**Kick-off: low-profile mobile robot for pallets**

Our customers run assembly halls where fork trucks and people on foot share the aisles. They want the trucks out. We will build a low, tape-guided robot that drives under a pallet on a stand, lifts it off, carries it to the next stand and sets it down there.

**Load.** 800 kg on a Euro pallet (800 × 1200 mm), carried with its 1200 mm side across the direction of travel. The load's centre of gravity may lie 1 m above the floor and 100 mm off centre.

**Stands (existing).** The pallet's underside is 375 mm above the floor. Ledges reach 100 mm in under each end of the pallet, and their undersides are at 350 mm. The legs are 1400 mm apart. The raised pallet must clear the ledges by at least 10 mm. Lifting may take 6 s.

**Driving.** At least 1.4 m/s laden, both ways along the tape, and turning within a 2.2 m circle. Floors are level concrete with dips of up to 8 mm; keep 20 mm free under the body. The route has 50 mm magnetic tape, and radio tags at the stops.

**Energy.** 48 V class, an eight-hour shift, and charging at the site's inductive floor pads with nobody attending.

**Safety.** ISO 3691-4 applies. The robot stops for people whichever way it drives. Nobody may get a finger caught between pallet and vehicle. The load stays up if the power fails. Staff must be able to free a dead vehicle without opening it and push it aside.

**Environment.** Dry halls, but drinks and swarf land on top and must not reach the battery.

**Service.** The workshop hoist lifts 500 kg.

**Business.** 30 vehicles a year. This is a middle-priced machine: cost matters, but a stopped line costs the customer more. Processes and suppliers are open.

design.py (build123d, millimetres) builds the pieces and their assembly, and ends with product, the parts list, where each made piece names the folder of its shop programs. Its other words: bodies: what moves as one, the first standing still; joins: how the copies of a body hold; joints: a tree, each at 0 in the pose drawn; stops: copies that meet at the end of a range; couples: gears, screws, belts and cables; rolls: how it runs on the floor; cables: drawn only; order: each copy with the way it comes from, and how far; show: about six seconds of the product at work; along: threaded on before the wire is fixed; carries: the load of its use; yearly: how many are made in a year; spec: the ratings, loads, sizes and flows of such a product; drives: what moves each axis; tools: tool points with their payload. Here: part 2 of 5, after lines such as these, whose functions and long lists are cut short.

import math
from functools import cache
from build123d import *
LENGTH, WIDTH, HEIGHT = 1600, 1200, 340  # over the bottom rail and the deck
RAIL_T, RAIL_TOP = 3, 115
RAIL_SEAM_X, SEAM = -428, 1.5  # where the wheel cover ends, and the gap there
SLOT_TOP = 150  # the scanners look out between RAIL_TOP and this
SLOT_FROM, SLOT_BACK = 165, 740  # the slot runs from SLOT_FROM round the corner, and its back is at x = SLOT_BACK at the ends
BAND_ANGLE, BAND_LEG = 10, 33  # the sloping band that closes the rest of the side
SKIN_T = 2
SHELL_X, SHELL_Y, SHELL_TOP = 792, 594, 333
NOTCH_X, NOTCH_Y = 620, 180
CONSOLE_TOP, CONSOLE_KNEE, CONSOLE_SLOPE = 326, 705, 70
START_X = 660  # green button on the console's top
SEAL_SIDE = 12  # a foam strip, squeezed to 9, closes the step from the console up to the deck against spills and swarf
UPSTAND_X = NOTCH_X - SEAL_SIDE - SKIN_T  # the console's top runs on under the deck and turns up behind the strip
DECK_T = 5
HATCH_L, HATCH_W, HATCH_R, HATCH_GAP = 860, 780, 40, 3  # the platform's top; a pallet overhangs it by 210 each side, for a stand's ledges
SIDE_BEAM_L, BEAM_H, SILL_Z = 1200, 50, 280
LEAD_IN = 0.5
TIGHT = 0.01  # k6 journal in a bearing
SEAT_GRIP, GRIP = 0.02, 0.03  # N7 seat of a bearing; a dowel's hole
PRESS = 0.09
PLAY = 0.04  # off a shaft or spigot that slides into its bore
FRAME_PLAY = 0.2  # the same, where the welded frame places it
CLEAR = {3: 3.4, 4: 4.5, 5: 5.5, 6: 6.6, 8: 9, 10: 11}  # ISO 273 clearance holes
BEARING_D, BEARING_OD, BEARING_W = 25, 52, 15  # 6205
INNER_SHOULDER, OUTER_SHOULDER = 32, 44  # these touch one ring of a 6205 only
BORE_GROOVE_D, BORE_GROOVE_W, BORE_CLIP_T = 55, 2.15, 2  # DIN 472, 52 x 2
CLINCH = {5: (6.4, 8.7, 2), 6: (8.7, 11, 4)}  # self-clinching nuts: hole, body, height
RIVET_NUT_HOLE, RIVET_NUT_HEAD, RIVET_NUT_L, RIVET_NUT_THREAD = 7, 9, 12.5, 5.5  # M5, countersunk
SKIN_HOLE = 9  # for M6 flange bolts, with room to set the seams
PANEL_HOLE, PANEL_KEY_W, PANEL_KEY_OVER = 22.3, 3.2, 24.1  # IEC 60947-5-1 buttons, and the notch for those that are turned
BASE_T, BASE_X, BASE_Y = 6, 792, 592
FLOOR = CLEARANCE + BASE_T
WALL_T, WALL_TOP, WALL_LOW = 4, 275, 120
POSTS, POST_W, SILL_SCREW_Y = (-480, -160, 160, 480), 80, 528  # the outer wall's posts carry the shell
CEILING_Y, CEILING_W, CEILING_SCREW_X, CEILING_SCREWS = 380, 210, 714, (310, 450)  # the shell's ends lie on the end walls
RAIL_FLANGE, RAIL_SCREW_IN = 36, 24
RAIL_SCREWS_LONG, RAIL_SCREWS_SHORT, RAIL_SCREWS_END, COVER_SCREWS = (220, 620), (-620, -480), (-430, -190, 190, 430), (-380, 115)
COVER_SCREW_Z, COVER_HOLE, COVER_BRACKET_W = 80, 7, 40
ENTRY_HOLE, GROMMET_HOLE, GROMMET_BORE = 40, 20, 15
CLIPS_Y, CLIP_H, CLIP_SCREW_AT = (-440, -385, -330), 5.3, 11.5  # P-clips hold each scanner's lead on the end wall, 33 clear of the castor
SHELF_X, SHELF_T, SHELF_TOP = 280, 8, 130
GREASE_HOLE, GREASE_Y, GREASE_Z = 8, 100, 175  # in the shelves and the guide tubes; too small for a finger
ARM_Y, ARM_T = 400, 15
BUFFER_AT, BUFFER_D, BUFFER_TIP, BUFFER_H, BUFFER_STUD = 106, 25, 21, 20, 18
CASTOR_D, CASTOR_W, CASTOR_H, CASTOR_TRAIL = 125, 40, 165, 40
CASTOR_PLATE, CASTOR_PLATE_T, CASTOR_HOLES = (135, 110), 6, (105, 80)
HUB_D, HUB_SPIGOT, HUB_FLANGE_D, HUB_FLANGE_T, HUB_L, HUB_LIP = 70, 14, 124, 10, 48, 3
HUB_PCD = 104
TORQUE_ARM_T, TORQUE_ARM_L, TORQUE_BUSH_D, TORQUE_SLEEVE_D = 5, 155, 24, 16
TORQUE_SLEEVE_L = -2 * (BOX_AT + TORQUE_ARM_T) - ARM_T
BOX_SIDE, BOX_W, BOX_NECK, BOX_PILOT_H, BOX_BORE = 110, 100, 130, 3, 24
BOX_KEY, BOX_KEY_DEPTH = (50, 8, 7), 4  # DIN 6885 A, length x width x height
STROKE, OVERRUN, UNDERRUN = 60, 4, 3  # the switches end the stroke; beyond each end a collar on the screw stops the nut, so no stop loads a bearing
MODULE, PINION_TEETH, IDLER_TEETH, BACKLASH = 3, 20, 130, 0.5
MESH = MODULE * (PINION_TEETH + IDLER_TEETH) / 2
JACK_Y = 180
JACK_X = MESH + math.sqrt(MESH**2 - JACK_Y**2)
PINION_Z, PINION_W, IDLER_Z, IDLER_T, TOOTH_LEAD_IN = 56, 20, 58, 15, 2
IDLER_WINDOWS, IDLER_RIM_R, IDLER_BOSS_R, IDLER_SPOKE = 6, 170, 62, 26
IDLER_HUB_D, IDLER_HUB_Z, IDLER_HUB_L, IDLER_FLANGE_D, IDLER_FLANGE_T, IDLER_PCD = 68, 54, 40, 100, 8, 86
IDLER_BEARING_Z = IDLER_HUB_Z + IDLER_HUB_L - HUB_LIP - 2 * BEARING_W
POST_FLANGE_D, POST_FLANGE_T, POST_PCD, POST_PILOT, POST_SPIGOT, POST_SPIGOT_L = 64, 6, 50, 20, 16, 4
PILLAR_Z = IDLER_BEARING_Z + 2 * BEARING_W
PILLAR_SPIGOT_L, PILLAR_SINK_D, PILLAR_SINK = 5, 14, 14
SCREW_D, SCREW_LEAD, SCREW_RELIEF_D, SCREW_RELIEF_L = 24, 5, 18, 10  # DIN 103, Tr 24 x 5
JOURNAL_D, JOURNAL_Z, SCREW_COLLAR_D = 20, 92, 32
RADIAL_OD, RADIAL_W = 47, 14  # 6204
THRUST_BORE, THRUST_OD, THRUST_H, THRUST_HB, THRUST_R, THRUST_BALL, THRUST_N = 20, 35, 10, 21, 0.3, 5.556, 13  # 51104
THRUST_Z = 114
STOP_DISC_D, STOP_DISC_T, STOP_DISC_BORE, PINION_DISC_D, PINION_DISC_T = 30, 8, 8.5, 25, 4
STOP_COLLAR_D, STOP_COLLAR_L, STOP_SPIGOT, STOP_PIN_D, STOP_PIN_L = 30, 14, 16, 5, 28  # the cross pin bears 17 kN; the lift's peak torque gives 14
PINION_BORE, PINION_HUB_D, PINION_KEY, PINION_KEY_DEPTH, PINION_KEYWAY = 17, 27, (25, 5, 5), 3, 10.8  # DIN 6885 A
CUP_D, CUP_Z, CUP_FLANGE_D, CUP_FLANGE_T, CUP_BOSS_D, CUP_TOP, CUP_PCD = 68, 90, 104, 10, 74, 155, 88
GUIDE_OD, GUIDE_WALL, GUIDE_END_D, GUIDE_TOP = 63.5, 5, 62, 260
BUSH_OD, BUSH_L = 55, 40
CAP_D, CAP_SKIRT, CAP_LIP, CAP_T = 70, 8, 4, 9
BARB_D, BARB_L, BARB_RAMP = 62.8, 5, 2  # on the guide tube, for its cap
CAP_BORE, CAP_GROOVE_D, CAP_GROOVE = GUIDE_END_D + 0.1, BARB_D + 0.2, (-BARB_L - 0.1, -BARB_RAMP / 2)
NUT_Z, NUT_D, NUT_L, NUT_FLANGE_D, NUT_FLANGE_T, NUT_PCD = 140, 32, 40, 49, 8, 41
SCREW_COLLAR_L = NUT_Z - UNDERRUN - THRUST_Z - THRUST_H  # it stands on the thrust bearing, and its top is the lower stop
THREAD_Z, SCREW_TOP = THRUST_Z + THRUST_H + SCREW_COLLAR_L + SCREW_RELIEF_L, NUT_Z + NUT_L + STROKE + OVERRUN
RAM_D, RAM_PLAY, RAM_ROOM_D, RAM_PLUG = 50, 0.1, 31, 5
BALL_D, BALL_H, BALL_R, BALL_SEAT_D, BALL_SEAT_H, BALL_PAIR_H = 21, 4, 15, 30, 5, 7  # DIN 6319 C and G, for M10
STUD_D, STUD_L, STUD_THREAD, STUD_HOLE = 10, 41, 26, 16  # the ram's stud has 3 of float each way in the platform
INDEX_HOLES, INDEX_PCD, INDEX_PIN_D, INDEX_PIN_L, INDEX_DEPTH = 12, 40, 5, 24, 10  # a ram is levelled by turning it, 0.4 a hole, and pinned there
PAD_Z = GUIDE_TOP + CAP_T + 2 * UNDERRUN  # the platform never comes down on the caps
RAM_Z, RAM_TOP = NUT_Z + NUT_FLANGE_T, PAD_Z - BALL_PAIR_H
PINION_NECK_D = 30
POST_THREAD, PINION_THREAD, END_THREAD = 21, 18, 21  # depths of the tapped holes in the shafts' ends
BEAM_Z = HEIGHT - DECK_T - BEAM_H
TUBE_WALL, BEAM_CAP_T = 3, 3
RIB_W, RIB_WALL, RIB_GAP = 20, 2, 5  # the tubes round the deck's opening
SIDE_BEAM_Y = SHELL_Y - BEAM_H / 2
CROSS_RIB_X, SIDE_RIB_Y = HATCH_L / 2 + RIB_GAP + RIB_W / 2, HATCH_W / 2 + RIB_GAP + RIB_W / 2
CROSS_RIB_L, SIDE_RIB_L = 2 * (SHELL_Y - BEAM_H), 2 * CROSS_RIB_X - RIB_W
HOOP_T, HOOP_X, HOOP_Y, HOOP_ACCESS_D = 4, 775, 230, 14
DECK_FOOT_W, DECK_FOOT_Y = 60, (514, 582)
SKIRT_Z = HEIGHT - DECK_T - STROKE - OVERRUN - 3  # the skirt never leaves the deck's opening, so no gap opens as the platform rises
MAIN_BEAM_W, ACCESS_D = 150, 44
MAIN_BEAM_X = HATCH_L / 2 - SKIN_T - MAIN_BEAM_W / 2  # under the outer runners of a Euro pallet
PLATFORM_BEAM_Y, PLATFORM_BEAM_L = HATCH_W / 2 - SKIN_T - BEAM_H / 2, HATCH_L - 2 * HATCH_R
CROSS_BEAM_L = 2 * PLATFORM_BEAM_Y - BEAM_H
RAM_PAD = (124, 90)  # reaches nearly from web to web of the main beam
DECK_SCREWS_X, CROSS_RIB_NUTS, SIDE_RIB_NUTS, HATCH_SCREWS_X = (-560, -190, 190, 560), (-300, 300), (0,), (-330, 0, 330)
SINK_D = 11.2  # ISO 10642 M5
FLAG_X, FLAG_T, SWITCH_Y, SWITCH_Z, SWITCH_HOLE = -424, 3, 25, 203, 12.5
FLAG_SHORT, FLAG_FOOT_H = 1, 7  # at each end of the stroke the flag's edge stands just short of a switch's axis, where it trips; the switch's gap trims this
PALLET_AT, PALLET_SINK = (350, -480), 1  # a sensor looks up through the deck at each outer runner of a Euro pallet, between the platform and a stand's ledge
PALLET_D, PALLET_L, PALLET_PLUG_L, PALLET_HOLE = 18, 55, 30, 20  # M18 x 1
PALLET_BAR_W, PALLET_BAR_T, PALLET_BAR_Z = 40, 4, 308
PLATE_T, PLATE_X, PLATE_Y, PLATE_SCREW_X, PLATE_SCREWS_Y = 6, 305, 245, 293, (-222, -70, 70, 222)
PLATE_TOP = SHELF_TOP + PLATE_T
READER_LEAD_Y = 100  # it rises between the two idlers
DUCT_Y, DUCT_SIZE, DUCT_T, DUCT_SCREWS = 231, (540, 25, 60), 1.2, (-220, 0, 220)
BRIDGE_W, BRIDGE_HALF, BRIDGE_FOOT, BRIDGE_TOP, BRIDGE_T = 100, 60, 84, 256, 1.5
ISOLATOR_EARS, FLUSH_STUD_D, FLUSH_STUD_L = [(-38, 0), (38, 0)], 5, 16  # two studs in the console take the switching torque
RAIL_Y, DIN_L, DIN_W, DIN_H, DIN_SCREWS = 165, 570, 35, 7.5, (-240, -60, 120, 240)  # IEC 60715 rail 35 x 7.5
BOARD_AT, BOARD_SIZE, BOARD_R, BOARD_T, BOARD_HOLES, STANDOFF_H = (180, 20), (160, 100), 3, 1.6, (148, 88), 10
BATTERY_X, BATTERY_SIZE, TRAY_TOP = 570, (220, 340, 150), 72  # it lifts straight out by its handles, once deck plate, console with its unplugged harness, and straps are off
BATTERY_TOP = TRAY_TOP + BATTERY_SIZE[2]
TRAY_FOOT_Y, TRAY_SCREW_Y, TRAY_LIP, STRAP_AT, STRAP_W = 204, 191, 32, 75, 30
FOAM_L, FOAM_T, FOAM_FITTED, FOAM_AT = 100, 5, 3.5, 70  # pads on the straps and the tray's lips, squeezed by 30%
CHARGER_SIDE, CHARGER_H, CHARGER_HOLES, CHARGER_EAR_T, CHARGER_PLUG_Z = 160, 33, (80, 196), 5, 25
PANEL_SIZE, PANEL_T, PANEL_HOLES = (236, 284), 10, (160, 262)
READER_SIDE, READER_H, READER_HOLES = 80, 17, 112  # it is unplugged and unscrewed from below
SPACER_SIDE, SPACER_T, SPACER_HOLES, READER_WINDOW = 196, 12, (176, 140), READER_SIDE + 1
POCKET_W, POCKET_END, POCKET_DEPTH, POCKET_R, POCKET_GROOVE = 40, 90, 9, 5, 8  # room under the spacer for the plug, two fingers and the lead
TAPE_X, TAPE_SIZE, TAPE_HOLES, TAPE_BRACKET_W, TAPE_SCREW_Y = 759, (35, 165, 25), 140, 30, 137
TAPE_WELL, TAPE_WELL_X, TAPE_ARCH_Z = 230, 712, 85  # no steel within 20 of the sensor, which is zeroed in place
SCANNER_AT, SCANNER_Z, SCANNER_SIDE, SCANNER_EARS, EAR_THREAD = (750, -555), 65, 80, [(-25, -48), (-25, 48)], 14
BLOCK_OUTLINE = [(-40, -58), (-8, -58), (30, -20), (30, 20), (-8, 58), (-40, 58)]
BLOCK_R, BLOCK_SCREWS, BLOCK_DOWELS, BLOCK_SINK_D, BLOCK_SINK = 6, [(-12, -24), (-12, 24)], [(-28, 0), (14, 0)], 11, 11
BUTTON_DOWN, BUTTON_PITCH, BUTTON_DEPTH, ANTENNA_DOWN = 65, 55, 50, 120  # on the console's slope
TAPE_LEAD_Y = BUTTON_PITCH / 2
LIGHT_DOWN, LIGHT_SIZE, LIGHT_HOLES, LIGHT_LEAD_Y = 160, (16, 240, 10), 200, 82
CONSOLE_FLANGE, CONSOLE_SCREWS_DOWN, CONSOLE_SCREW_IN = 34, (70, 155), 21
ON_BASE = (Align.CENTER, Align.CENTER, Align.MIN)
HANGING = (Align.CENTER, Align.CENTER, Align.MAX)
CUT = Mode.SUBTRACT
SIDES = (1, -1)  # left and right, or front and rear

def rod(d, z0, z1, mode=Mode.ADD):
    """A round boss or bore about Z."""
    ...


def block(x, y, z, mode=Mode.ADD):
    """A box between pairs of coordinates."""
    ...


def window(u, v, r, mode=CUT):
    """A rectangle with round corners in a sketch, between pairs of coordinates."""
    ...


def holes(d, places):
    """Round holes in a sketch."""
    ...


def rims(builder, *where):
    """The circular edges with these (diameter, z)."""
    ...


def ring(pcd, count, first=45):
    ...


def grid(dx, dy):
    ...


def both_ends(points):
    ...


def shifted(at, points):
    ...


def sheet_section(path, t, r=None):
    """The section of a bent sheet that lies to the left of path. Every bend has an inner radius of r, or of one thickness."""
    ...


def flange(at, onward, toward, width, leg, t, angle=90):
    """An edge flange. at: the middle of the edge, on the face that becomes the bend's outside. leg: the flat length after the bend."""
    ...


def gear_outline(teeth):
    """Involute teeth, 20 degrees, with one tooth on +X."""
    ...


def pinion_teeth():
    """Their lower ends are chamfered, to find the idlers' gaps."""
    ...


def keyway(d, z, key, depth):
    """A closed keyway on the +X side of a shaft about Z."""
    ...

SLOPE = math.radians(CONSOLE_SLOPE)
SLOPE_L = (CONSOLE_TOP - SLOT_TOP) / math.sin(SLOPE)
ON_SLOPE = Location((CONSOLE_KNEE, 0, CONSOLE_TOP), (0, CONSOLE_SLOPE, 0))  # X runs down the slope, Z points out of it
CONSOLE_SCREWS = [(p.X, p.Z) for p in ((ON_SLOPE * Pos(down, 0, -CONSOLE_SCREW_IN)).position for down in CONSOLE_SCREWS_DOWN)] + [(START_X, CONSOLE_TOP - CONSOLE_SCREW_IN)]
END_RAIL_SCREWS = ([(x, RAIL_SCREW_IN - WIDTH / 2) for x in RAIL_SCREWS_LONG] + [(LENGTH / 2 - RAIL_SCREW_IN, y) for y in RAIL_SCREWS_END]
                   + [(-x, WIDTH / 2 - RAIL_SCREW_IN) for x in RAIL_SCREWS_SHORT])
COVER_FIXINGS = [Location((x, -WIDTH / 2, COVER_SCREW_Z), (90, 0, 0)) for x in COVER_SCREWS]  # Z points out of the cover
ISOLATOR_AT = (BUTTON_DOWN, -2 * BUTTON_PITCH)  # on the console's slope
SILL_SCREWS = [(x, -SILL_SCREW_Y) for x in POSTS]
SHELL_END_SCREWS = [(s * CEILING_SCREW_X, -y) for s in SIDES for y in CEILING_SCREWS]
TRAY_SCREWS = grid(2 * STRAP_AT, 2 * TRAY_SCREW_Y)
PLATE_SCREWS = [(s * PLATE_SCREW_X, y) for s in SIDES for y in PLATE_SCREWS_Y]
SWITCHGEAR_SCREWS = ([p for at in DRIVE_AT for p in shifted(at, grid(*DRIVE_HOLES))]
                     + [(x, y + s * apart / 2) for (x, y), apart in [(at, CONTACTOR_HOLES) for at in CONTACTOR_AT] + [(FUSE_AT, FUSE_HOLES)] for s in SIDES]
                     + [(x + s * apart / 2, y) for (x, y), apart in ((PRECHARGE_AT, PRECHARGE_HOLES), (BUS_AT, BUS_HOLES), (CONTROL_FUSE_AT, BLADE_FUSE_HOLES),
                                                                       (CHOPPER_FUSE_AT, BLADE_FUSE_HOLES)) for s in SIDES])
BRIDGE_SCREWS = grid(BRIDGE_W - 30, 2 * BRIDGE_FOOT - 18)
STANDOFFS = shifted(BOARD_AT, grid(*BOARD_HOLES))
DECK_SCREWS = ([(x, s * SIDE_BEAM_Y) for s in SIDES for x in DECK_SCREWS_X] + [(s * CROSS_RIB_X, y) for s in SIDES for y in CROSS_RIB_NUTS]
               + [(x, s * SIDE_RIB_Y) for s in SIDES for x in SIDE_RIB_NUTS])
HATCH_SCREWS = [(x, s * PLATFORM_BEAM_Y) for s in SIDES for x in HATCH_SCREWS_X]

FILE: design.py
# ================================================================ lift; heights are those above the floor
def make_jack_cup():
    flange_top = SHELF_TOP + CUP_FLANGE_T
    with BuildPart() as cup:
        rod(CUP_D - FRAME_PLAY, CUP_Z, SHELF_TOP)
        rod(CUP_FLANGE_D, SHELF_TOP, flange_top)
        rod(CUP_BOSS_D, flange_top, CUP_TOP)
        rod(RADIAL_OD - SEAT_GRIP, CUP_Z, JOURNAL_Z + RADIAL_W, CUT)
        rod(RADIAL_OD - 8, CUP_Z, JOURNAL_Z + RADIAL_W + 2, CUT)  # clear of the inner ring
        rod(JOURNAL_D + 4, CUP_Z, CUP_TOP, CUT)
        rod(THRUST_OD + 1, THRUST_Z, CUP_TOP, CUT)
        rod(GUIDE_END_D, SHELF_TOP + 2, CUP_TOP, CUT)
        chamfer(rims(cup, (CUP_D - FRAME_PLAY, CUP_Z), (RADIAL_OD, CUP_Z), (GUIDE_END_D, CUP_TOP), (CUP_BOSS_D, CUP_TOP), (CUP_FLANGE_D, SHELF_TOP), (CUP_FLANGE_D, flange_top)), LEAD_IN)
        with Locations(*ring(CUP_PCD, 4)):
            rod(CLEAR[6], SHELF_TOP, flange_top, CUT)
    return cup.part


def make_guide_tube():
    foot = SHELF_TOP + 2
    with BuildPart() as tube:
        rod(GUIDE_END_D + PRESS, foot, CUP_TOP + 2)
        rod(GUIDE_OD, CUP_TOP + 2, GUIDE_TOP - CAP_SKIRT - 2)
        rod(GUIDE_END_D, GUIDE_TOP - CAP_SKIRT - 2, GUIDE_TOP - BARB_L)
        rod(BARB_D, GUIDE_TOP - BARB_L, GUIDE_TOP - BARB_RAMP)
        with Locations((0, 0, GUIDE_TOP)):
            Cone(BARB_D / 2, GUIDE_END_D / 2 - LEAD_IN, BARB_RAMP, align=HANGING)
        rod(GUIDE_OD - 2 * GUIDE_WALL, foot, GUIDE_TOP, CUT)
        rod(BUSH_OD, GUIDE_TOP - BUSH_L, GUIDE_TOP, CUT)
        chamfer(rims(tube, (GUIDE_END_D + PRESS, foot), (BUSH_OD, GUIDE_TOP)), LEAD_IN)
        with Locations(Location((0, 0, GREASE_Z), (90, 0, 0))):  # vents the tube; the thread is greased through it with the platform up
            rod(GREASE_HOLE, -GUIDE_OD, GUIDE_OD, CUT)
    return tube.part


def make_guide_cap():
    """Its lip wipes the ram. It is pressed over the tube's barb."""
    with BuildPart() as cap:
        rod(CAP_D, -CAP_SKIRT, CAP_T)
        rod(CAP_BORE, -CAP_SKIRT, 0, CUT)
        rod(CAP_GROOVE_D, *CAP_GROOVE, CUT)
        rod(RAM_D + 0.4, 0, CAP_LIP, CUT)
        rod(RAM_D + 4, CAP_LIP, CAP_T, CUT)
        chamfer(rims(cap, (CAP_D, CAP_T), (CAP_D, -CAP_SKIRT), (CAP_BORE, -CAP_SKIRT), (RAM_D + 0.4, 0)), LEAD_IN)
    return cap.part


def stop_pin_hole(z):
    with Locations(Location((0, 0, z + STOP_COLLAR_L / 2), (90, 0, 0))):
        rod(STOP_PIN_D, -STOP_COLLAR_D, STOP_COLLAR_D, CUT)


def make_lift_screw():
    foot, collar = PINION_Z + 1, THRUST_Z + THRUST_H
    with BuildPart() as screw:
        rod(PINION_BORE - PLAY / 2, foot, JOURNAL_Z)
        rod(JOURNAL_D + TIGHT, JOURNAL_Z, collar)
        rod(SCREW_COLLAR_D, collar, collar + SCREW_COLLAR_L)
        rod(SCREW_RELIEF_D, collar + SCREW_COLLAR_L, THREAD_Z)
        rod(SCREW_D, THREAD_Z, SCREW_TOP)
        rod(STOP_SPIGOT - PLAY, SCREW_TOP, SCREW_TOP + STOP_COLLAR_L)
        chamfer(rims(screw, (PINION_BORE, foot), (JOURNAL_D, JOURNAL_Z), (STOP_SPIGOT, SCREW_TOP + STOP_COLLAR_L)), LEAD_IN)
        chamfer(rims(screw, (SCREW_D, SCREW_TOP)), (SCREW_D - SCREW_RELIEF_D) / 2)
        rod(6, foot, foot + PINION_THREAD, CUT)
        stop_pin_hole(SCREW_TOP)
        keyway(PINION_BORE, (foot + JOURNAL_Z) / 2, PINION_KEY, PINION_KEY_DEPTH)
    return screw.part


def make_stop_collar():
    """Ends the nut's travel upward."""
    with BuildPart() as collar:
        rod(STOP_COLLAR_D, 0, STOP_COLLAR_L)
        rod(STOP_SPIGOT, 0, STOP_COLLAR_L, CUT)
        chamfer(collar.edges().filter_by(GeomType.CIRCLE), LEAD_IN)
        stop_pin_hole(0)
    return collar.part


def end_disc(d, t, bore):
    with BuildPart() as disc:
        with BuildSketch():
            Circle(d / 2)
            holes(bore, [(0, 0)])
        extrude(amount=t)
    return disc.part


def make_stop_disc():
    """Keeps a gearbox's hollow output on its shaft."""
    return end_disc(STOP_DISC_D, STOP_DISC_T, STOP_DISC_BORE)


def make_pinion_disc():
    return end_disc(PINION_DISC_D, PINION_DISC_T, CLEAR[6])


def make_lift_nut():
    with BuildPart() as nut:
        rod(NUT_FLANGE_D, 0, NUT_FLANGE_T)
        rod(NUT_D - PLAY, NUT_FLANGE_T, NUT_L)
        rod(SCREW_D, 0, NUT_L, CUT)
        chamfer(rims(nut, (NUT_D, NUT_L), (NUT_FLANGE_D, 0)), LEAD_IN)
        with Locations(*ring(NUT_PCD, 4)):
            rod(CLEAR[4], 0, NUT_FLANGE_T, CUT)
    return nut.part


def make_ram():
    """The platform sits on its stud between two pairs of spherical washers, so the welded frames can't cock it in its bush."""
    top = RAM_TOP - RAM_Z
    with BuildPart() as ram:
        rod(RAM_D - RAM_PLAY, 0, top)
        rod(STUD_D, top, top + STUD_L)
        rod(RAM_ROOM_D, 0, top - RAM_PLUG, CUT)
        rod(NUT_D, 0, NUT_L - NUT_FLANGE_T + 2, CUT)
        chamfer(rims(ram, (RAM_D - RAM_PLAY, 0), (RAM_D - RAM_PLAY, top), (NUT_D, 0)), LEAD_IN)
        chamfer(rims(ram, (STUD_D, top + STUD_L)), 1)
        with Locations(*ring(NUT_PCD, 4)):
            rod(4, 0, 12, CUT)
        with Locations(*ring(INDEX_PCD, INDEX_HOLES, 0)):
            rod(INDEX_PIN_D, top - INDEX_DEPTH - 2, top, CUT)
    return ram.part


def make_jack_pinion():
    top = JOURNAL_Z - PINION_Z
    with BuildPart() as pinion:
        pinion_teeth()
        rod(PINION_HUB_D, PINION_W, top)
        rod(PINION_BORE, 0, top, CUT)
        chamfer(rims(pinion, (PINION_BORE, top), (PINION_HUB_D, top)), 0.3)
        block((0, PINION_KEYWAY), (-PINION_KEY[1] / 2, PINION_KEY[1] / 2), (0, top), CUT)
    return pinion.part


def make_motor_pinion():
    shoulder = PLATE_TOP - PINION_Z
    top = shoulder + BOX_W - LEAD_IN
    with BuildPart() as pinion:
        pinion_teeth()
        rod(PINION_NECK_D, PINION_W, shoulder)
        rod(BOX_BORE - PLAY, shoulder, top)
        chamfer(rims(pinion, (BOX_BORE, top), (PINION_NECK_D, shoulder)), LEAD_IN)
        rod(8, top - END_THREAD, top, CUT)
        keyway(BOX_BORE, shoulder + BOX_W / 2, BOX_KEY, BOX_KEY_DEPTH)
    return pinion.part


def make_idler_gear():
    with BuildSketch() as windows:
        Circle(IDLER_RIM_R)
        Circle(IDLER_BOSS_R, mode=CUT)
        with PolarLocations(IDLER_RIM_R / 2, IDLER_WINDOWS):
            Rectangle(IDLER_RIM_R + 10, IDLER_SPOKE, mode=CUT)
        fillet(windows.vertices(), 12)
    with BuildPart() as gear:
        with BuildSketch():
            add(gear_outline(IDLER_TEETH))
            add(windows.sketch, mode=CUT)
            holes(IDLER_HUB_D, [(0, 0)])
            holes(6, ring(IDLER_PCD, IDLER_WINDOWS, 0))
        extrude(amount=IDLER_T)
    return gear.part


def make_idler_hub():
    seat, groove = IDLER_Z + IDLER_T - IDLER_HUB_Z, IDLER_BEARING_Z - IDLER_HUB_Z
    with BuildPart() as hub:
        rod(IDLER_HUB_D - PLAY, 0, seat)
        rod(IDLER_FLANGE_D, seat, seat + IDLER_FLANGE_T)
        rod(IDLER_HUB_D, seat + IDLER_FLANGE_T, IDLER_HUB_L)
        rod(BEARING_OD - SEAT_GRIP, 0, IDLER_HUB_L - HUB_LIP, CUT)
        rod(OUTER_SHOULDER, 0, IDLER_HUB_L, CUT)
        rod(BORE_GROOVE_D, groove - BORE_GROOVE_W, groove, CUT)
        chamfer(rims(hub, (IDLER_HUB_D, 0), (BEARING_OD, 0), (IDLER_HUB_D, IDLER_HUB_L), (IDLER_FLANGE_D, seat), (IDLER_FLANGE_D, seat + IDLER_FLANGE_T)), LEAD_IN)
        with Locations(*ring(IDLER_PCD, IDLER_WINDOWS, 0)):
            rod(CLEAR[6], seat, seat + IDLER_FLANGE_T, CUT)
    return hub.part


def make_idler_post():
    shoulder, journal_end = IDLER_BEARING_Z - FLOOR, PILLAR_Z - FLOOR - LEAD_IN
    top = PILLAR_Z - FLOOR + POST_SPIGOT_L
    with BuildPart() as post:
        rod(POST_PILOT - PLAY, 1 - BASE_T, 0)
        rod(POST_FLANGE_D, 0, POST_FLANGE_T)
        rod(INNER_SHOULDER, POST_FLANGE_T, shoulder)
        rod(BEARING_D - TIGHT, shoulder, journal_end)
        rod(POST_SPIGOT - PLAY, journal_end, top)
        chamfer(rims(post, (POST_PILOT, 1 - BASE_T), (BEARING_D, journal_end), (POST_SPIGOT, top), (POST_FLANGE_D, 0), (POST_FLANGE_D, POST_FLANGE_T)), LEAD_IN)
        rod(8, top - POST_THREAD, top, CUT)
        with Locations(*ring(POST_PCD, 4)):
            rod(CLEAR[6], 0, POST_FLANGE_T, CUT)
    return post.part


def make_idler_pillar():
    """Clamps the idler's bearings, and locates the control plate with the motor's pinion."""
    shoulder = SHELF_TOP - PILLAR_Z
    top = shoulder + PILLAR_SPIGOT_L
    with BuildPart() as pillar:
        rod(INNER_SHOULDER, 0, shoulder)
        rod(POST_PILOT - FRAME_PLAY, shoulder, top)
        rod(POST_SPIGOT, 0, POST_SPIGOT_L + 1, CUT)
        rod(CLEAR[8], 0, top, CUT)
        rod(PILLAR_SINK_D, top - PILLAR_SINK, top, CUT)
        chamfer(rims(pillar, (INNER_SHOULDER, 0), (POST_SPIGOT, 0), (POST_PILOT - FRAME_PLAY, top), (INNER_SHOULDER, shoulder)), LEAD_IN)
    return pillar.part


# ================================================================ deck and platform
def deck_tube(width, length, wall=TUBE_WALL):
    """A hollow section along Y, standing on z = 0."""
    with BuildSketch(Plane.XZ) as section:
        with Locations((0, BEAM_H / 2)):
            RectangleRounded(width, BEAM_H, 2 * wall)
            RectangleRounded(width - 2 * wall, BEAM_H - 2 * wall, wall, mode=CUT)
    extrude(section.sketch, amount=length / 2, both=True)


def rivet_nut_holes(places):
    """In the top of a deck beam"""
    with Locations(*[(0, along, BEAM_H) for along in places]):
        CounterSinkHole(RIVET_NUT_HOLE / 2, RIVET_NUT_HEAD / 2, TUBE_WALL, counter_sink_angle=90)


def make_side_beam():
    with BuildPart() as beam:
        deck_tube(BEAM_H, SIDE_BEAM_L - 2 * BEAM_CAP_T)
        rivet_nut_holes(DECK_SCREWS_X)
    return beam.part


def make_beam_cap():
    with BuildPart() as cap:
        with BuildSketch():
            RectangleRounded(BEAM_H, BEAM_H, 2 * TUBE_WALL)
        extrude(amount=BEAM_CAP_T)
    return cap.part


def deck_rib(length, nuts):
    with BuildPart() as rib:
        deck_tube(RIB_W, length, RIB_WALL)
        rod(6, 0, RIB_WALL, CUT)  # vent for welding
        rivet_nut_holes(nuts)
    return rib.part


def make_cross_rib():
    return deck_rib(CROSS_RIB_L, CROSS_RIB_NUTS)


def make_side_rib():
    return deck_rib(SIDE_RIB_L, SIDE_RIB_NUTS)


def make_deck_foot():
    """Stands the side beam on a post, behind the seam under it."""
    with BuildPart() as foot:
        with BuildSketch():
            window((-DECK_FOOT_W / 2, DECK_FOOT_W / 2), [SILL_SCREW_Y - y for y in DECK_FOOT_Y], 5, Mode.ADD)
            holes(SKIN_HOLE, [(0, 0)])
        extrude(amount=BEAM_Z - SILL_Z)
    return foot.part


def make_sensor_bar():
    """Carries a pallet sensor, from the side rib to the side beam, so that the deck plate comes off without it."""
    with BuildPart() as bar:
        with BuildSketch():
            with Locations((0, -PALLET_AT[1] - (SIDE_RIB_Y + RIB_W / 2))):
                Rectangle(PALLET_BAR_W, SIDE_BEAM_Y - BEAM_H / 2 - SIDE_RIB_Y - RIB_W / 2, align=(Align.CENTER, Align.MAX))
            holes(PALLET_D + 0.5, [(0, 0)])
        extrude(amount=PALLET_BAR_T)
    return bar.part


def make_platform_beam():
    with BuildPart() as beam:
        deck_tube(BEAM_H, PLATFORM_BEAM_L)
        rivet_nut_holes(HATCH_SCREWS_X)
    return beam.part


def make_skirt():
    """Half of the platform's side wall, flush with the hatch's edge."""
    x, y = HATCH_L / 2, HATCH_W / 2
    with BuildPart() as skirt:
        with BuildSketch(Plane.XY.offset(SKIRT_Z)):
            add(sheet_section([(-x, -SEAM / 2), (-x, -y), (x, -y), (x, -SEAM / 2)], SKIN_T, HATCH_R - SKIN_T))
        extrude(amount=HEIGHT - DECK_T - SKIRT_Z)
    return skirt.part


def make_main_beam():
    with BuildPart() as beam:
        deck_tube(MAIN_BEAM_W, CROSS_BEAM_L)
        with Locations(*[(JACK_X - MAIN_BEAM_X, s * JACK_Y) for s in SIDES]):
            rod(ACCESS_D, BEAM_H - TUBE_WALL, BEAM_H, CUT)
            rod(STUD_HOLE, 0, TUBE_WALL, CUT)
    return beam.part


def make_middle_beam():
    with BuildPart() as beam:
        deck_tube(BEAM_H, CROSS_BEAM_L)
        rod(6, 0, TUBE_WALL, CUT)  # vent for welding
    return beam.part


def make_wing_hoop():
    """Carries a wing of the deck, from the cross rib round to the side beam's end."""
    outer, (x, z) = SIDE_BEAM_Y + HOOP_T / 2, CONSOLE_SCREWS[-1]
    with BuildPart() as hoop:
        extrude(sheet_section([(CROSS_RIB_X + RIB_W / 2, HOOP_Y), (HOOP_X, HOOP_Y), (HOOP_X, outer), (SIDE_BEAM_L / 2, outer)], HOOP_T), amount=BEAM_H / 2, both=True)
        with BuildSketch(Plane.XZ.offset(-HOOP_Y)):
            with Locations((x, 0)):  # a driver reaches the console's top screw through it, whichever way up the hoop lies
                SlotCenterToCenter(2 * (BEAM_Z + BEAM_H / 2 - z), HOOP_ACCESS_D, rotation=90)
        extrude(amount=-HOOP_T, mode=CUT)
    return hoop.part


def make_ram_pad():
    with BuildPart() as pad:
        with BuildSketch():
            with Locations((MAIN_BEAM_X - JACK_X, 0)):
                RectangleRounded(*RAM_PAD, 10)
            holes(STUD_HOLE, [(0, 0)])
            holes(INDEX_PIN_D + STUD_HOLE - STUD_D, [(-INDEX_PCD / 2, 0)])
        extrude(amount=BEAM_Z - PAD_Z)
    return pad.part


def make_lift_flag():
    """Its short leg faces one switch when the platform is down, its foot the other when it is up."""
    down, up = SWITCH_Z + FLAG_SHORT - BEAM_Z, SWITCH_Z - FLAG_SHORT - STROKE - BEAM_Z
    with BuildPart() as flag:
        with BuildSketch(Plane.YZ) as outline:
            Polygon((-8, 0), (-8, up), (-SWITCH_Y - 10, up), (-SWITCH_Y - 10, up - FLAG_FOOT_H), (8, up - FLAG_FOOT_H), (8, down), (SWITCH_Y + 10, down), (SWITCH_Y + 10, 0), align=None)
            fillet(outline.vertices().filter_by(lambda v: v.Y < 0), 2)
        extrude(amount=FLAG_T)
    return flag.part


def countersinks(places):
    with Locations(*[(x, y, DECK_T) for x, y in places]):
        CounterSinkHole(CLEAR[5] / 2, SINK_D / 2, counter_sink_angle=90)


def make_deck_plate():
    with BuildPart() as plate:
        with BuildSketch() as outline:
            Rectangle(LENGTH, WIDTH)
            with Locations(*both_ends([(LENGTH / 2, 0)])):
                Rectangle(LENGTH - 2 * NOTCH_X, 2 * NOTCH_Y, mode=CUT)
            fillet(outline.vertices(), 4)
            RectangleRounded(HATCH_L + 2 * HATCH_GAP, HATCH_W + 2 * HATCH_GAP, HATCH_R + HATCH_GAP, mode=CUT)
            holes(PALLET_HOLE, both_ends([PALLET_AT]))
        extrude(amount=DECK_T)
        countersinks(DECK_SCREWS)
    return plate.part


def make_hatch():
    with BuildPart() as hatch:
        with BuildSketch():
            RectangleRounded(HATCH_L, HATCH_W, HATCH_R)
        extrude(amount=DECK_T)
        countersinks(HATCH_SCREWS)
    return hatch.part


# ================================================================ skin, drawn for the right side and the front
def make_side_shell():
    """One sheet from notch to notch."""
    cut_out, height = SIDE_BEAM_L / 2 + 3, SHELL_TOP - SLOT_TOP
    half = [(SEAL_SIDE / 2 - NOTCH_X, -NOTCH_Y), (-SHELL_X, -NOTCH_Y), (-SHELL_X, -SHELL_Y)]
    with BuildPart() as shell:
        with BuildSketch(Plane.XY.offset(SLOT_TOP)):
            add(sheet_section(half + [(-x, y) for x, y in reversed(half)], SKIN_T))
        extrude(amount=height)
        side = (-SHELL_Y, SKIN_T - SHELL_Y)
        block((-cut_out, cut_out), side, (SILL_Z - 2 * SKIN_T, SHELL_TOP), CUT)  # room for the deck's side beam
        flange((0, -SHELL_Y, SILL_Z - 2 * SKIN_T), (0, 0, 1), (0, 1, 0), 2 * cut_out - 4 * SKIN_T, SHELL_Y - SILL_SCREW_Y + 8, SKIN_T)
        flange(((SLOT_FROM - SLOT_BACK) / 2, SKIN_T - SHELL_Y, SLOT_TOP), (0, 0, -1), (0, -1, 0), SLOT_FROM + SLOT_BACK, BAND_LEG, SKIN_T, BAND_ANGLE)
        for s in SIDES:
            x = (s * (SHELL_X - SKIN_T), s * SHELL_X)
            block((s * (cut_out - 2 * SKIN_T), s * cut_out), side, (SILL_Z - 3 * SKIN_T, SILL_Z), CUT)  # bend relief with a round end
            with Locations(Location((s * (cut_out - SKIN_T), -SHELL_Y, SILL_Z - 3 * SKIN_T), (-90, 0, 0))):
                rod(2 * SKIN_T, 0, SKIN_T, CUT)
            block(x, (-CEILING_Y - CEILING_W / 2, CEILING_W / 2 - CEILING_Y), (SLOT_TOP, SLOT_TOP + 2 * SKIN_T), CUT)
            for t in SIDES:
                edge = t * CEILING_W / 2 - CEILING_Y
                block(x, (edge, edge + t * SKIN_T), (SLOT_TOP, SLOT_TOP + 3 * SKIN_T), CUT)  # bend relief with a round end
                with Locations(Location((0, edge + t * SKIN_T / 2, SLOT_TOP + 3 * SKIN_T), (0, 90, 0))):
                    rod(SKIN_T, *x, CUT)
            flange((s * SHELL_X, -CEILING_Y, SLOT_TOP + 2 * SKIN_T), (0, 0, -1), (-s, 0, 0), CEILING_W, SHELL_X - CEILING_SCREW_X + 8, SKIN_T)
            with Locations(*[Location((s * u, -NOTCH_Y, z), (90, 0, 0)) for u, z in CONSOLE_SCREWS]):
                rod(CLEAR[5], 0, SKIN_T, CUT)
        with Locations(*SILL_SCREWS):
            rod(SKIN_HOLE, SILL_Z - SKIN_T, SILL_Z, CUT)
        with Locations(*SHELL_END_SCREWS):
            rod(SKIN_HOLE, SLOT_TOP, SLOT_TOP + SKIN_T, CUT)
    return shell.part

def make_console():
    half, back = NOTCH_Y - 2 * SKIN_T, UPSTAND_X + 2 * SKIN_T
    down, inward = Vector(math.cos(SLOPE), 0, -math.sin(SLOPE)), Vector(-math.sin(SLOPE), 0, -math.cos(SLOPE))
    knee = Vector(CONSOLE_KNEE, 0, CONSOLE_TOP)
    foot, top_l, slope_from = knee + down * SLOPE_L, CONSOLE_KNEE - back - 12, 32
    with BuildPart() as console:
        with BuildSketch(Plane.XZ):
            add(sheet_section([(foot.X, foot.Z), (knee.X, knee.Z), (UPSTAND_X, CONSOLE_TOP), (UPSTAND_X, SHELL_TOP)], SKIN_T))
        extrude(amount=half, both=True)
        for s in SIDES:
            flange((back + top_l / 2, s * half, CONSOLE_TOP), (0, s, 0), (0, 0, -1), top_l, CONSOLE_FLANGE - 2 * SKIN_T, SKIN_T)
            flange(knee + down * (slope_from + SLOPE_L) / 2 + Vector(0, s * half, 0), (0, s, 0), inward, SLOPE_L - slope_from, CONSOLE_FLANGE - 2 * SKIN_T, SKIN_T)
            with Locations(*[Location((x, s * NOTCH_Y, z), (90 * s, 0, 0)) for x, z in CONSOLE_SCREWS]):
                rod(CLINCH[5][0], 0, SKIN_T, CUT)
        with Locations((START_X, 0, CONSOLE_TOP), ON_SLOPE * Pos(ANTENNA_DOWN, 0), *[ON_SLOPE * Pos(BUTTON_DOWN, k * BUTTON_PITCH) for k in range(-2, 3)]):
            rod(PANEL_HOLE, -SKIN_T, 0, CUT)
        with Locations(*[ON_SLOPE * Pos(BUTTON_DOWN, k * BUTTON_PITCH) for k in (-2, -1)]):  # for the key switches' lugs
            block((0, PANEL_KEY_OVER - PANEL_HOLE / 2), (-PANEL_KEY_W / 2, PANEL_KEY_W / 2), (-SKIN_T, 0), CUT)
        with Locations(*[ON_SLOPE * Pos(*at) for at in shifted(ISOLATOR_AT, ISOLATOR_EARS)]):
            rod(FLUSH_STUD_D, -SKIN_T, 0, CUT)
        for d, across in ((CLEAR[4], LIGHT_HOLES / 2), (CLEAR[4], -LIGHT_HOLES / 2), (9, LIGHT_LEAD_Y)):
            with Locations(ON_SLOPE * Pos(LIGHT_DOWN, across)):
                rod(d, -SKIN_T, 0, CUT)
    return console.part


def rail_foot(at, inward, width):
    """The flange that a rail stands on, with a relief at each end"""
    middle, along = Vector(*at, FLOOR), Vector(inward[1], -inward[0], 0)
    with Locations(Plane(middle, along, (0, 0, 1))):
        block((-width / 2, width / 2), (0, RAIL_T), (0, 2 * RAIL_T), CUT)
        for s in SIDES:
            block((s * width / 2, s * (width / 2 + RAIL_T)), (0, RAIL_T), (0, 3 * RAIL_T), CUT)
    flange(middle + Vector(0, 0, 2 * RAIL_T), (0, 0, -1), (*inward, 0), width, RAIL_FLANGE - 2 * RAIL_T, RAIL_T)


def make_end_rail():
    x, y = LENGTH / 2, WIDTH / 2
    with BuildPart() as rail:
        with BuildSketch(Plane.XY.offset(FLOOR)):
            add(sheet_section([(SLOT_FROM + SEAM / 2, -y), (x, -y), (x, y), (SEAM / 2 - RAIL_SEAM_X, y)], RAIL_T))
        extrude(amount=RAIL_TOP - FLOOR)
        for (a, b), edge, inward in ((RAIL_SCREWS_LONG, -y, 1), ([-u for u in RAIL_SCREWS_SHORT], y, -1)):
            rail_foot(((a + b) / 2, edge), (0, inward), abs(b - a) + 60)
        for a, b in (RAIL_SCREWS_END[:2], RAIL_SCREWS_END[2:]):
            rail_foot((x, (a + b) / 2), (-1, 0), b - a + 60)
        with Locations(*END_RAIL_SCREWS):
            rod(SKIN_HOLE, FLOOR, FLOOR + RAIL_T, CUT)
    return rail.part


def make_wheel_cover():
    """It comes off from the side, with the vehicle on the floor."""
    y, (a, b) = -WIDTH / 2, COVER_SCREWS
    with BuildPart() as cover:
        block((RAIL_SEAM_X + SEAM / 2, SLOT_FROM - SEAM / 2), (y, y + RAIL_T), (FLOOR, RAIL_TOP))
        rail_foot(((a + b) / 2, y), (0, 1), b - a - COVER_BRACKET_W - 20)
        with Locations(*COVER_FIXINGS):  # for two flush screws in its own colour
            CounterSinkHole(COVER_HOLE / 2, SINK_D / 2, RAIL_T, counter_sink_angle=90)
    return cover.part


# ================================================================ what carries the electrics
def make_control_plate():
    """Guards the gears, carries the lift's motor and spreads the drives' heat."""
    with BuildPart() as plate:
        with BuildSketch():
            RectangleRounded(2 * PLATE_X, 2 * PLATE_Y, 8)
            holes(GROMMET_HOLE, [(0, READER_LEAD_Y)])
            holes(HUB_D, [(0, 0)])
            holes(POST_PILOT, both_ends([(MESH, 0)]))
            holes(CLEAR[8], ring(HUB_PCD, 4))
            holes(CLEAR[6], PLATE_SCREWS)
            holes(5, [(x, RAIL_Y) for x in DIN_SCREWS])
            holes(4, SWITCHGEAR_SCREWS + BRIDGE_SCREWS + [(x, DUCT_Y) for x in DUCT_SCREWS])
            holes(3, STANDOFFS)
        extrude(amount=PLATE_T)
    return plate.part


def make_interface_board():
    with BuildPart() as board:
        with BuildSketch():
            RectangleRounded(*BOARD_SIZE, BOARD_R)
            holes(3.2, grid(*BOARD_HOLES))
        extrude(amount=BOARD_T)
    return board.part


def hat(half, height, foot, t, width, z=0):
    """A top-hat section across Y; half and height are those of its inside."""
    left = [(-foot, z), (-half, z), (-half, z + height)]
    with BuildSketch(Plane.YZ) as section:
        add(sheet_section(left + [(-y, up) for y, up in reversed(left)], t))
    extrude(section.sketch, amount=width / 2, both=True)


def make_battery_tray():
    top, half = TRAY_TOP - FLOOR, BATTERY_SIZE[0] / 2 + FOAM_FITTED - SKIN_T
    with BuildPart() as tray:
        hat(BATTERY_SIZE[1] / 2 - SKIN_T, top - SKIN_T, TRAY_FOOT_Y, SKIN_T, 2 * half)
        for s in SIDES:
            flange((s * half, 0, top - SKIN_T), (s, 0, 0), (0, 0, 1), BATTERY_SIZE[1] - 80, TRAY_LIP, SKIN_T)
        with Locations(*TRAY_SCREWS):
            rod(CLEAR[6], 0, SKIN_T, CUT)
    return tray.part


def make_battery_strap():
    with BuildPart() as strap:
        hat(BATTERY_SIZE[1] / 2 + FOAM_FITTED, BATTERY_TOP + FOAM_FITTED - FLOOR - SKIN_T, TRAY_FOOT_Y, SKIN_T, STRAP_W)
        with GridLocations(0, 2 * TRAY_SCREW_Y, 1, 2):
            rod(CLEAR[6], 0, SKIN_T, CUT)
    return strap.part


def make_tape_bracket():
    top = TAPE_SIZE[2] - BASE_T
    with BuildPart() as bracket:
        hat(TAPE_WELL / 2 + 2, top, TAPE_SCREW_Y + 11, SKIN_T, TAPE_BRACKET_W)
        with GridLocations(0, 2 * TAPE_SCREW_Y, 1, 2):
            rod(CLEAR[5], 0, SKIN_T, CUT)
        with GridLocations(0, TAPE_HOLES, 1, 2):
            rod(CLEAR[4], top, top + SKIN_T, CUT)
        with Locations((0, TAPE_LEAD_Y)):
            rod(16, top, top + SKIN_T, CUT)
    return bracket.part


def make_cable_bridge():
    """Covers the end of the lift's pinion shaft; the leads that cross the plate are tied to its slots."""
    top = BRIDGE_TOP - PLATE_TOP
    with BuildPart() as bridge:
        hat(BRIDGE_HALF, top - BRIDGE_T, BRIDGE_FOOT, BRIDGE_T, BRIDGE_W)
        with Locations(*BRIDGE_SCREWS):
            rod(CLEAR[4], 0, BRIDGE_T, CUT)
        with BuildSketch(Plane.XY.offset(top)):
            with GridLocations(16, BRIDGE_HALF + 20, 6, 2):
                SlotOverall(12, 4, rotation=90)
        extrude(amount=-BRIDGE_T, mode=CUT)
    return bridge.part


def make_charger_panel():
    with BuildPart() as panel:
        with BuildSketch():
            RectangleRounded(*PANEL_SIZE, 10)
            RectangleRounded(CHARGER_SIDE + 1, CHARGER_SIDE + 1, 10, mode=CUT)
            holes(CLEAR[5], grid(*PANEL_HOLES))
            holes(5, grid(*CHARGER_HOLES))
        extrude(amount=PANEL_T)
    return panel.part


def make_reader_spacer():
    """The reader is screwed up against it. The pocket for the plug is open below only, so the gears stay shut in."""
    with BuildPart() as spacer:
        with BuildSketch():
            RectangleRounded(SPACER_SIDE, SPACER_SIDE, 8)
            RectangleRounded(READER_WINDOW, READER_WINDOW, 4, mode=CUT)
            holes(CLEAR[4], grid(*SPACER_HOLES))
            holes(5, both_ends([(READER_HOLES / 2, 0)]))
        extrude(amount=SPACER_T)
        with BuildSketch():
            window((-POCKET_W / 2, POCKET_W / 2), (0, POCKET_END), POCKET_R, Mode.ADD)
            Rectangle(POCKET_GROOVE, SPACER_SIDE / 2, align=(Align.CENTER, Align.MIN))
        extrude(amount=POCKET_DEPTH, mode=CUT)
    return spacer.part


def make_scanner_block():
    top = SCANNER_Z - FLOOR
    with BuildPart() as mount:
        with BuildSketch() as outline:
            Polygon(*BLOCK_OUTLINE, align=None)
            fillet(outline.vertices(), BLOCK_R)
            holes(CLEAR[6], BLOCK_SCREWS)
            holes(5, BLOCK_DOWELS)
        extrude(amount=top)
        with Locations(*SCANNER_EARS):
            rod(5, top - EAR_THREAD, top, CUT)
        with Locations(*BLOCK_SCREWS):
            rod(BLOCK_SINK_D, top - BLOCK_SINK, top, CUT)
    return mount.part


# ================================================================ standard parts
def screw_shank(screw, d, length, key, top, depth):
    rod(d, -length, 0)
    chamfer(rims(screw, (d, -length)), min(0.12 * d, 0.6))
    with BuildSketch(Plane.XY.offset(top)) as socket:
        RegularPolygon(key / 2, 6, major_radius=False)
    extrude(socket.sketch, amount=-depth, mode=CUT)


@cache
def cap_screw(d, length):  # ISO 4762
    head, key = {3: (5.5, 2.5), 4: (7, 3), 5: (8.5, 4), 6: (10, 5), 8: (13, 6), 10: (16, 8)}[d]
    with BuildPart() as screw:
        rod(head, 0, d)
        chamfer(rims(screw, (head, d)), 0.09 * d)
        screw_shank(screw, d, length, key, d, 0.55 * d)
    return screw.part


@cache
def button_screw(d, length):  # ISO 7380
    head, key = 1.9 * d, 0.6 * d
    with BuildPart() as screw:
        with BuildSketch(Plane.XZ):
            with BuildLine():
                Polyline((0.38 * d, 0.55 * d), (0, 0.55 * d), (0, 0), (head / 2, 0), (head / 2, 0.08 * d))
                RadiusArc((head / 2, 0.08 * d), (0.38 * d, 0.55 * d), -d)
            make_face()
        revolve(axis=Axis.Z)
        screw_shank(screw, d, length, key, 0.55 * d, 0.33 * d)
    return screw.part


@cache
def sunk_screw(d, length):  # ISO 10642
    with BuildPart() as screw:
        Cone(d / 2, 1.12 * d, 0.62 * d, align=HANGING)
        screw_shank(screw, d, length, 0.6 * d, 0, 0.44 * d)
    return screw.part


@cache
def plain_ring(bore, outside, width, seat):
    """A bush, or one ring of a ball bearing; seat is the diameter whose edges are broken."""
    with BuildPart() as part:
        rod(outside, 0, width)
        rod(bore, 0, width, CUT)
        chamfer(rims(part, (seat, 0), (seat, width)), LEAD_IN)
    return part.part


@cache
def dowel(d, length):  # ISO 2338
    with BuildPart() as pin:
        rod(d, 0, length)
        chamfer(pin.edges().filter_by(GeomType.CIRCLE), 0.1 * d)
    return pin.part


@cache
def parallel_key(length, width, height):  # DIN 6885 A
    with BuildPart() as key:
        with BuildSketch():
            SlotOverall(length, width)
        extrude(amount=height)
        chamfer(key.faces().sort_by(Axis.Z)[0].edges() + key.faces().sort_by(Axis.Z)[-1].edges(), 0.3)
    return key.part


@cache
def spring_pin(d, length):  # ISO 8752
    wall = d / 5
    with BuildPart() as pin:
        rod(d, -length, 0)
        chamfer(pin.edges().filter_by(GeomType.CIRCLE), wall, wall / 2)
        rod(d - 2 * wall, -length, 0, CUT)
        block((-0.06 * d, 0.06 * d), (-d, 0), (-length, 0), CUT)
    return pin.part


@cache
def hex_nut(d, flats, high, collar=0):  # ISO 4032, or ISO 7040 with a collar
    with BuildPart() as nut:
        with BuildSketch():
            RegularPolygon(flats / 2, 6, major_radius=False)
        extrude(amount=high)
        if collar:
            rod(flats - 1, high, high + collar)
        rod(d, 0, high + collar, CUT)
    return nut.part


def washer_ball(mode):
    """The ball that a spherical washer's crown is part of."""
    with Locations((0, 0, BALL_H - math.sqrt(BALL_R**2 - (STUD_D + 0.5) ** 2 / 4))):
        Sphere(BALL_R, mode=mode)


def make_spherical_washer():
    with BuildPart() as washer:
        rod(BALL_D, 0, BALL_H + 1)
        washer_ball(Mode.INTERSECT)
        rod(STUD_D + 0.5, 0, BALL_H + 1, CUT)
    return washer.part


def make_washer_seat():
    """As it lies on its washer."""
    with BuildPart() as seat:
        rod(BALL_SEAT_D, BALL_PAIR_H - BALL_SEAT_H, BALL_PAIR_H)
        washer_ball(CUT)
        rod(STUD_D + 2, 0, BALL_PAIR_H, CUT)
    return seat.part


def make_torque_bush():
    """Rubber bonded between two steel sleeves."""
    with BuildPart() as bush:
        rod(TORQUE_BUSH_D + GRIP, -ARM_T / 2, ARM_T / 2)
        chamfer(bush.edges().filter_by(GeomType.CIRCLE), LEAD_IN)
        rod(TORQUE_SLEEVE_D, -TORQUE_SLEEVE_L / 2, TORQUE_SLEEVE_L / 2)
        rod(10.2, -TORQUE_SLEEVE_L / 2, TORQUE_SLEEVE_L / 2, CUT)
    return bush.part


CLIP_W, CLIP_T, CLIP_LINER, CLIP_BEND, CLIP_HOLE, CLIP_END = 12, 0.8, 1.5, 1.5, 5.3, 17.5
CLIP_RUN, CLIP_ARC, CLIP_WIDE = 4, 275, 14.4  # the rubber's straight on the lower leg, how far it goes round the loop, and its width
CLIP_LEGS = 2 * CLIP_T + 0.2


def make_clip_band():
    r, b = CLIP_H - CLIP_T / 2, CLIP_BEND + CLIP_T / 2  # to the middle of the band: the loop, the upper leg's bend
    upper = CLIP_LEGS - CLIP_T / 2
    fall = math.degrees(math.asin((CLIP_H - upper - b) / (r + b)))
    bend_x = (r + b) * math.cos(math.radians(fall))
    with BuildPart() as band:
        with BuildLine(Plane.XZ) as path:
            Line((CLIP_END, CLIP_T / 2), (0, CLIP_T / 2))
            CenterArc((0, CLIP_H), r, -90, -270 - fall)
            CenterArc((bend_x, upper + b), b, 180 - fall, 90 + fall)
            Line((bend_x, upper), (CLIP_END, upper))
        with BuildSketch(Plane(origin=(CLIP_END, 0, CLIP_T / 2), x_dir=(0, 1, 0), z_dir=(-1, 0, 0))):
            Rectangle(CLIP_W, CLIP_T)
        sweep(path=path.line)
        with Locations((CLIP_SCREW_AT, 0)):
            rod(CLIP_HOLE, 0, CLIP_LEGS, CUT)
        fillet(band.edges().filter_by(Axis.Z).group_by(Axis.X)[-1], 0.4 * CLIP_W)
    return band.part


def make_clip_liner():
    with BuildPart() as liner:
        with BuildSketch(Plane.YZ) as channel:  # it grips the band's edges
            with Locations((0, (CLIP_T + CLIP_LINER - 0.8) / 2)):
                Rectangle(CLIP_WIDE, CLIP_T + CLIP_LINER + 0.8)
            with Locations((0, CLIP_T / 2)):
                Rectangle(CLIP_W + 0.1, CLIP_T + 0.1, mode=CUT)
            with Locations((0, -0.5)):
                Rectangle(CLIP_W - 4, 1.2, mode=CUT)
        extrude(amount=CLIP_RUN)
        revolve(channel.sketch, axis=Axis((0, 0, CLIP_H), (0, 1, 0)), revolution_arc=CLIP_ARC)
        split(bisect_by=Plane.XY)  # the screw presses the lips flat on the wall
    return liner.part


def make_bore_circlip():
    seat = BORE_GROOVE_D / 2
    with BuildPart() as clip:
        with BuildSketch():
            Circle(seat)
            holes(2 * seat - 7.5, [(0, -0.9)])
            window((-9, 9), (-seat + 2, -seat + 7.5), 1.5, Mode.ADD)  # lugs
            Rectangle(7.6, 2 * seat, align=(Align.CENTER, Align.MAX), mode=CUT)
            holes(2.5, [(s * 6.3, -seat + 5) for s in SIDES])
        extrude(amount=BORE_CLIP_T)
    return clip.part


def thrust_helper(bore, outside):
    with BuildPart() as washer:
        Cylinder(outside / 2, (THRUST_H - 0.55 * THRUST_BALL) / 2, align=(Align.CENTER, Align.CENTER, Align.MIN))
        Cylinder(bore / 2, THRUST_H, mode=Mode.SUBTRACT)
        fillet(washer.edges().filter_by(GeomType.CIRCLE).group_by(Axis.Z)[0], THRUST_R)
        with Locations((0, 0, THRUST_H / 2 + 0.02 * THRUST_BALL - 0.02)):
            Torus((THRUST_BORE + THRUST_OD) / 4, 0.52 * THRUST_BALL, mode=Mode.SUBTRACT)  # the groove that the balls run in
    return washer.part


def make_thrust_housing_washer():
    return thrust_helper(THRUST_HB, THRUST_OD)


def make_thrust_balls():
    with BuildPart() as balls:
        Cylinder((THRUST_BORE + THRUST_OD) / 4 + 0.58 * THRUST_BALL, 0.35 * THRUST_BALL)  # the cage
        Cylinder((THRUST_BORE + THRUST_OD) / 4 - 0.58 * THRUST_BALL, THRUST_H, mode=Mode.SUBTRACT)
        with PolarLocations((THRUST_BORE + THRUST_OD) / 4, THRUST_N):
            Sphere(THRUST_BALL / 2)
    return Pos(0, 0, THRUST_H / 2) * balls.part


def make_thrust_shaft_washer():
    return Location((0, 0, THRUST_H), (180, 0, 0)) * thrust_helper(THRUST_BORE, THRUST_OD - 0.2)


@cache
def clinch_nut(d):
    hole, body, high = CLINCH[d]
    with BuildPart() as nut:
        rod(body, 0, high)
        rod(hole, -0.9, 0)
        rod(d, -0.9, high, CUT)
    return nut.part


def make_flush_stud():
    """Self-clinching; z = 0 is the sheet's outer face, and the stud points inward."""
    with BuildPart() as stud:
        rod(FLUSH_STUD_D, 0, FLUSH_STUD_L)
        chamfer(rims(stud, (FLUSH_STUD_D, FLUSH_STUD_L)), 0.6)
    return stud.part


def make_rivet_nut():
    """At its length as sold, without the collar that folds out behind the wall"""
    with BuildPart() as nut:
        rod(RIVET_NUT_HOLE, -RIVET_NUT_L, 0)
        Cone(RIVET_NUT_HOLE / 2, RIVET_NUT_HEAD / 2, (RIVET_NUT_HEAD - RIVET_NUT_HOLE) / 2, align=HANGING)
        chamfer(rims(nut, (RIVET_NUT_HOLE, -RIVET_NUT_L)), 0.4)
        rod(5, -RIVET_NUT_L, 0, CUT)
        rod(5.6, RIVET_NUT_THREAD - RIVET_NUT_L, 0, CUT)
    return nut.part


@cache
def flange_bolt(length):  # DIN 6921 M6
    with BuildPart() as bolt:
        with BuildSketch():
            RegularPolygon(5, 6, major_radius=False)
        extrude(amount=6.6)
        Cone(16.2, 4.75, 6.6, align=ON_BASE, mode=Mode.INTERSECT)
        rod(14.2, 0, 1.1)
        with Locations((0, 0, 1.1)):
            Cone(7.1, 5, 0.9, align=ON_BASE)
        rod(6, -length, 0)
        chamfer(rims(bolt, (6, -length)), 0.7)
    return bolt.part


def make_foam_pad():
    with BuildPart() as foam:
        Box(STRAP_W, FOAM_L, FOAM_T, align=HANGING)
    return foam.part


def make_console_seal():
    """Drawn at its free height."""
    with BuildPart() as seal:
        Box(SEAL_SIDE, 2 * NOTCH_Y, SEAL_SIDE, align=ON_BASE)
    return seal.part


def make_standoff():
    with BuildPart() as standoff:
        with BuildSketch():
            RegularPolygon(2.75, 6, major_radius=False)
        extrude(amount=STANDOFF_H)
        rod(3, -6, 0)
        rod(3, 4, STANDOFF_H, CUT)
    return standoff.part


@cache
def grommet(hole, *ways, panel=WALL_T):
    """Each way is (across, up, diameter). A cable entry is a grommet with a tight way for each cable."""
    with BuildPart() as part:
        rod(hole + 7, panel / 2, panel / 2 + 2)
        fillet(rims(part, (hole + 7, panel / 2 + 2)), 1)
        rod(hole, -panel / 2, panel / 2)
        with Locations((0, 0, -panel / 2)):
            Cone(hole / 2 - 0.5, hole / 2 + 0.8, 2, align=HANGING)  # lip
        for across, up, d in ways:
            with Locations((across, up)):
                rod(d, -panel, panel, CUT)
    return part.part


def make_buffer_stud():
    with BuildPart() as stud:
        rod(BUFFER_D, -2, 0)
        rod(6, 0, BUFFER_STUD)
    return stud.part


def make_buffer_rubber():
    with BuildPart() as rubber:
        with Locations((0, 0, -2)):
            Cone(BUFFER_TIP / 2, BUFFER_D / 2, BUFFER_H - 2, align=HANGING)
    return rubber.part


# ================================================================ bought running gear
CASTOR_RACE, CASTOR_CROWN, CASTOR_HUB, CASTOR_FORK_T, CASTOR_BOLT = 84, 22, 44, 5, 12
CASTOR_AXLE = Location((-CASTOR_TRAIL, 0, CASTOR_D / 2 - CASTOR_H), (90, 0, 0))


def make_castor_plate():
    with BuildPart() as plate:
        with BuildSketch():
            RectangleRounded(*CASTOR_PLATE, 12)
            holes(CLEAR[10], grid(*CASTOR_HOLES))
        extrude(amount=-CASTOR_PLATE_T)
        rod(CASTOR_RACE, -CASTOR_PLATE_T - 8, -CASTOR_PLATE_T)  # upper ball race
        rod(20, -CASTOR_CROWN - CASTOR_FORK_T - 0.1, -CASTOR_PLATE_T)  # king pin
        rod(30, -CASTOR_CROWN - CASTOR_FORK_T - 5, -CASTOR_CROWN - CASTOR_FORK_T - 0.1)
    return plate.part


def make_castor_fork():
    half = CASTOR_HUB / 2
    with BuildPart() as fork:
        with BuildSketch(Plane.XZ):
            with BuildLine():
                x, z = -CASTOR_TRAIL, CASTOR_D / 2 - CASTOR_H
                FilletPolyline((-40, -CASTOR_CROWN), (x - 20, z - 16), (x + 14, z - 16), (38, -CASTOR_CROWN - 12), (38, -CASTOR_CROWN), radius=10)
                Line((38, -CASTOR_CROWN), (-40, -CASTOR_CROWN))
            make_face()
        extrude(amount=half + CASTOR_FORK_T, both=True)
        block((-CASTOR_D, CASTOR_D), (-half, half), (-CASTOR_H, -CASTOR_CROWN - CASTOR_FORK_T), CUT)
        rod(CASTOR_RACE, -CASTOR_CROWN, -CASTOR_PLATE_T - 8.05)  # lower ball race
        rod(20.2, -CASTOR_CROWN - CASTOR_FORK_T, 0, CUT)
        with Locations(CASTOR_AXLE):
            rod(CASTOR_BOLT, -half, half)
            for s in SIDES:
                rod(20, s * (half + CASTOR_FORK_T), s * (half + CASTOR_FORK_T + 4))
    return fork.part


def tread_rib(rim, mode=Mode.ADD):
    """The tread is cast round this rib."""
    rod(rim + 5, -4, 4, mode)


def make_castor_centre():
    with BuildPart() as centre:
        rod(CASTOR_D - 20, -CASTOR_W / 2, CASTOR_W / 2)
        tread_rib(CASTOR_D - 20)
        for s in SIDES:
            rod(CASTOR_D - 34, s * 5, s * CASTOR_W, CUT)
        rod(42, 0.1 - CASTOR_HUB / 2, CASTOR_HUB / 2 - 0.1)
        rod(CASTOR_BOLT + 0.1, -CASTOR_HUB, CASTOR_HUB, CUT)
    return centre.part


@cache
def tread(d, rim, width):
    with BuildPart() as part:
        rod(d, -width / 2, width / 2)
        fillet(part.edges().filter_by(GeomType.CIRCLE), 4)
        rod(rim, -width / 2, width / 2, CUT)
        tread_rib(rim, CUT)
    return part.part
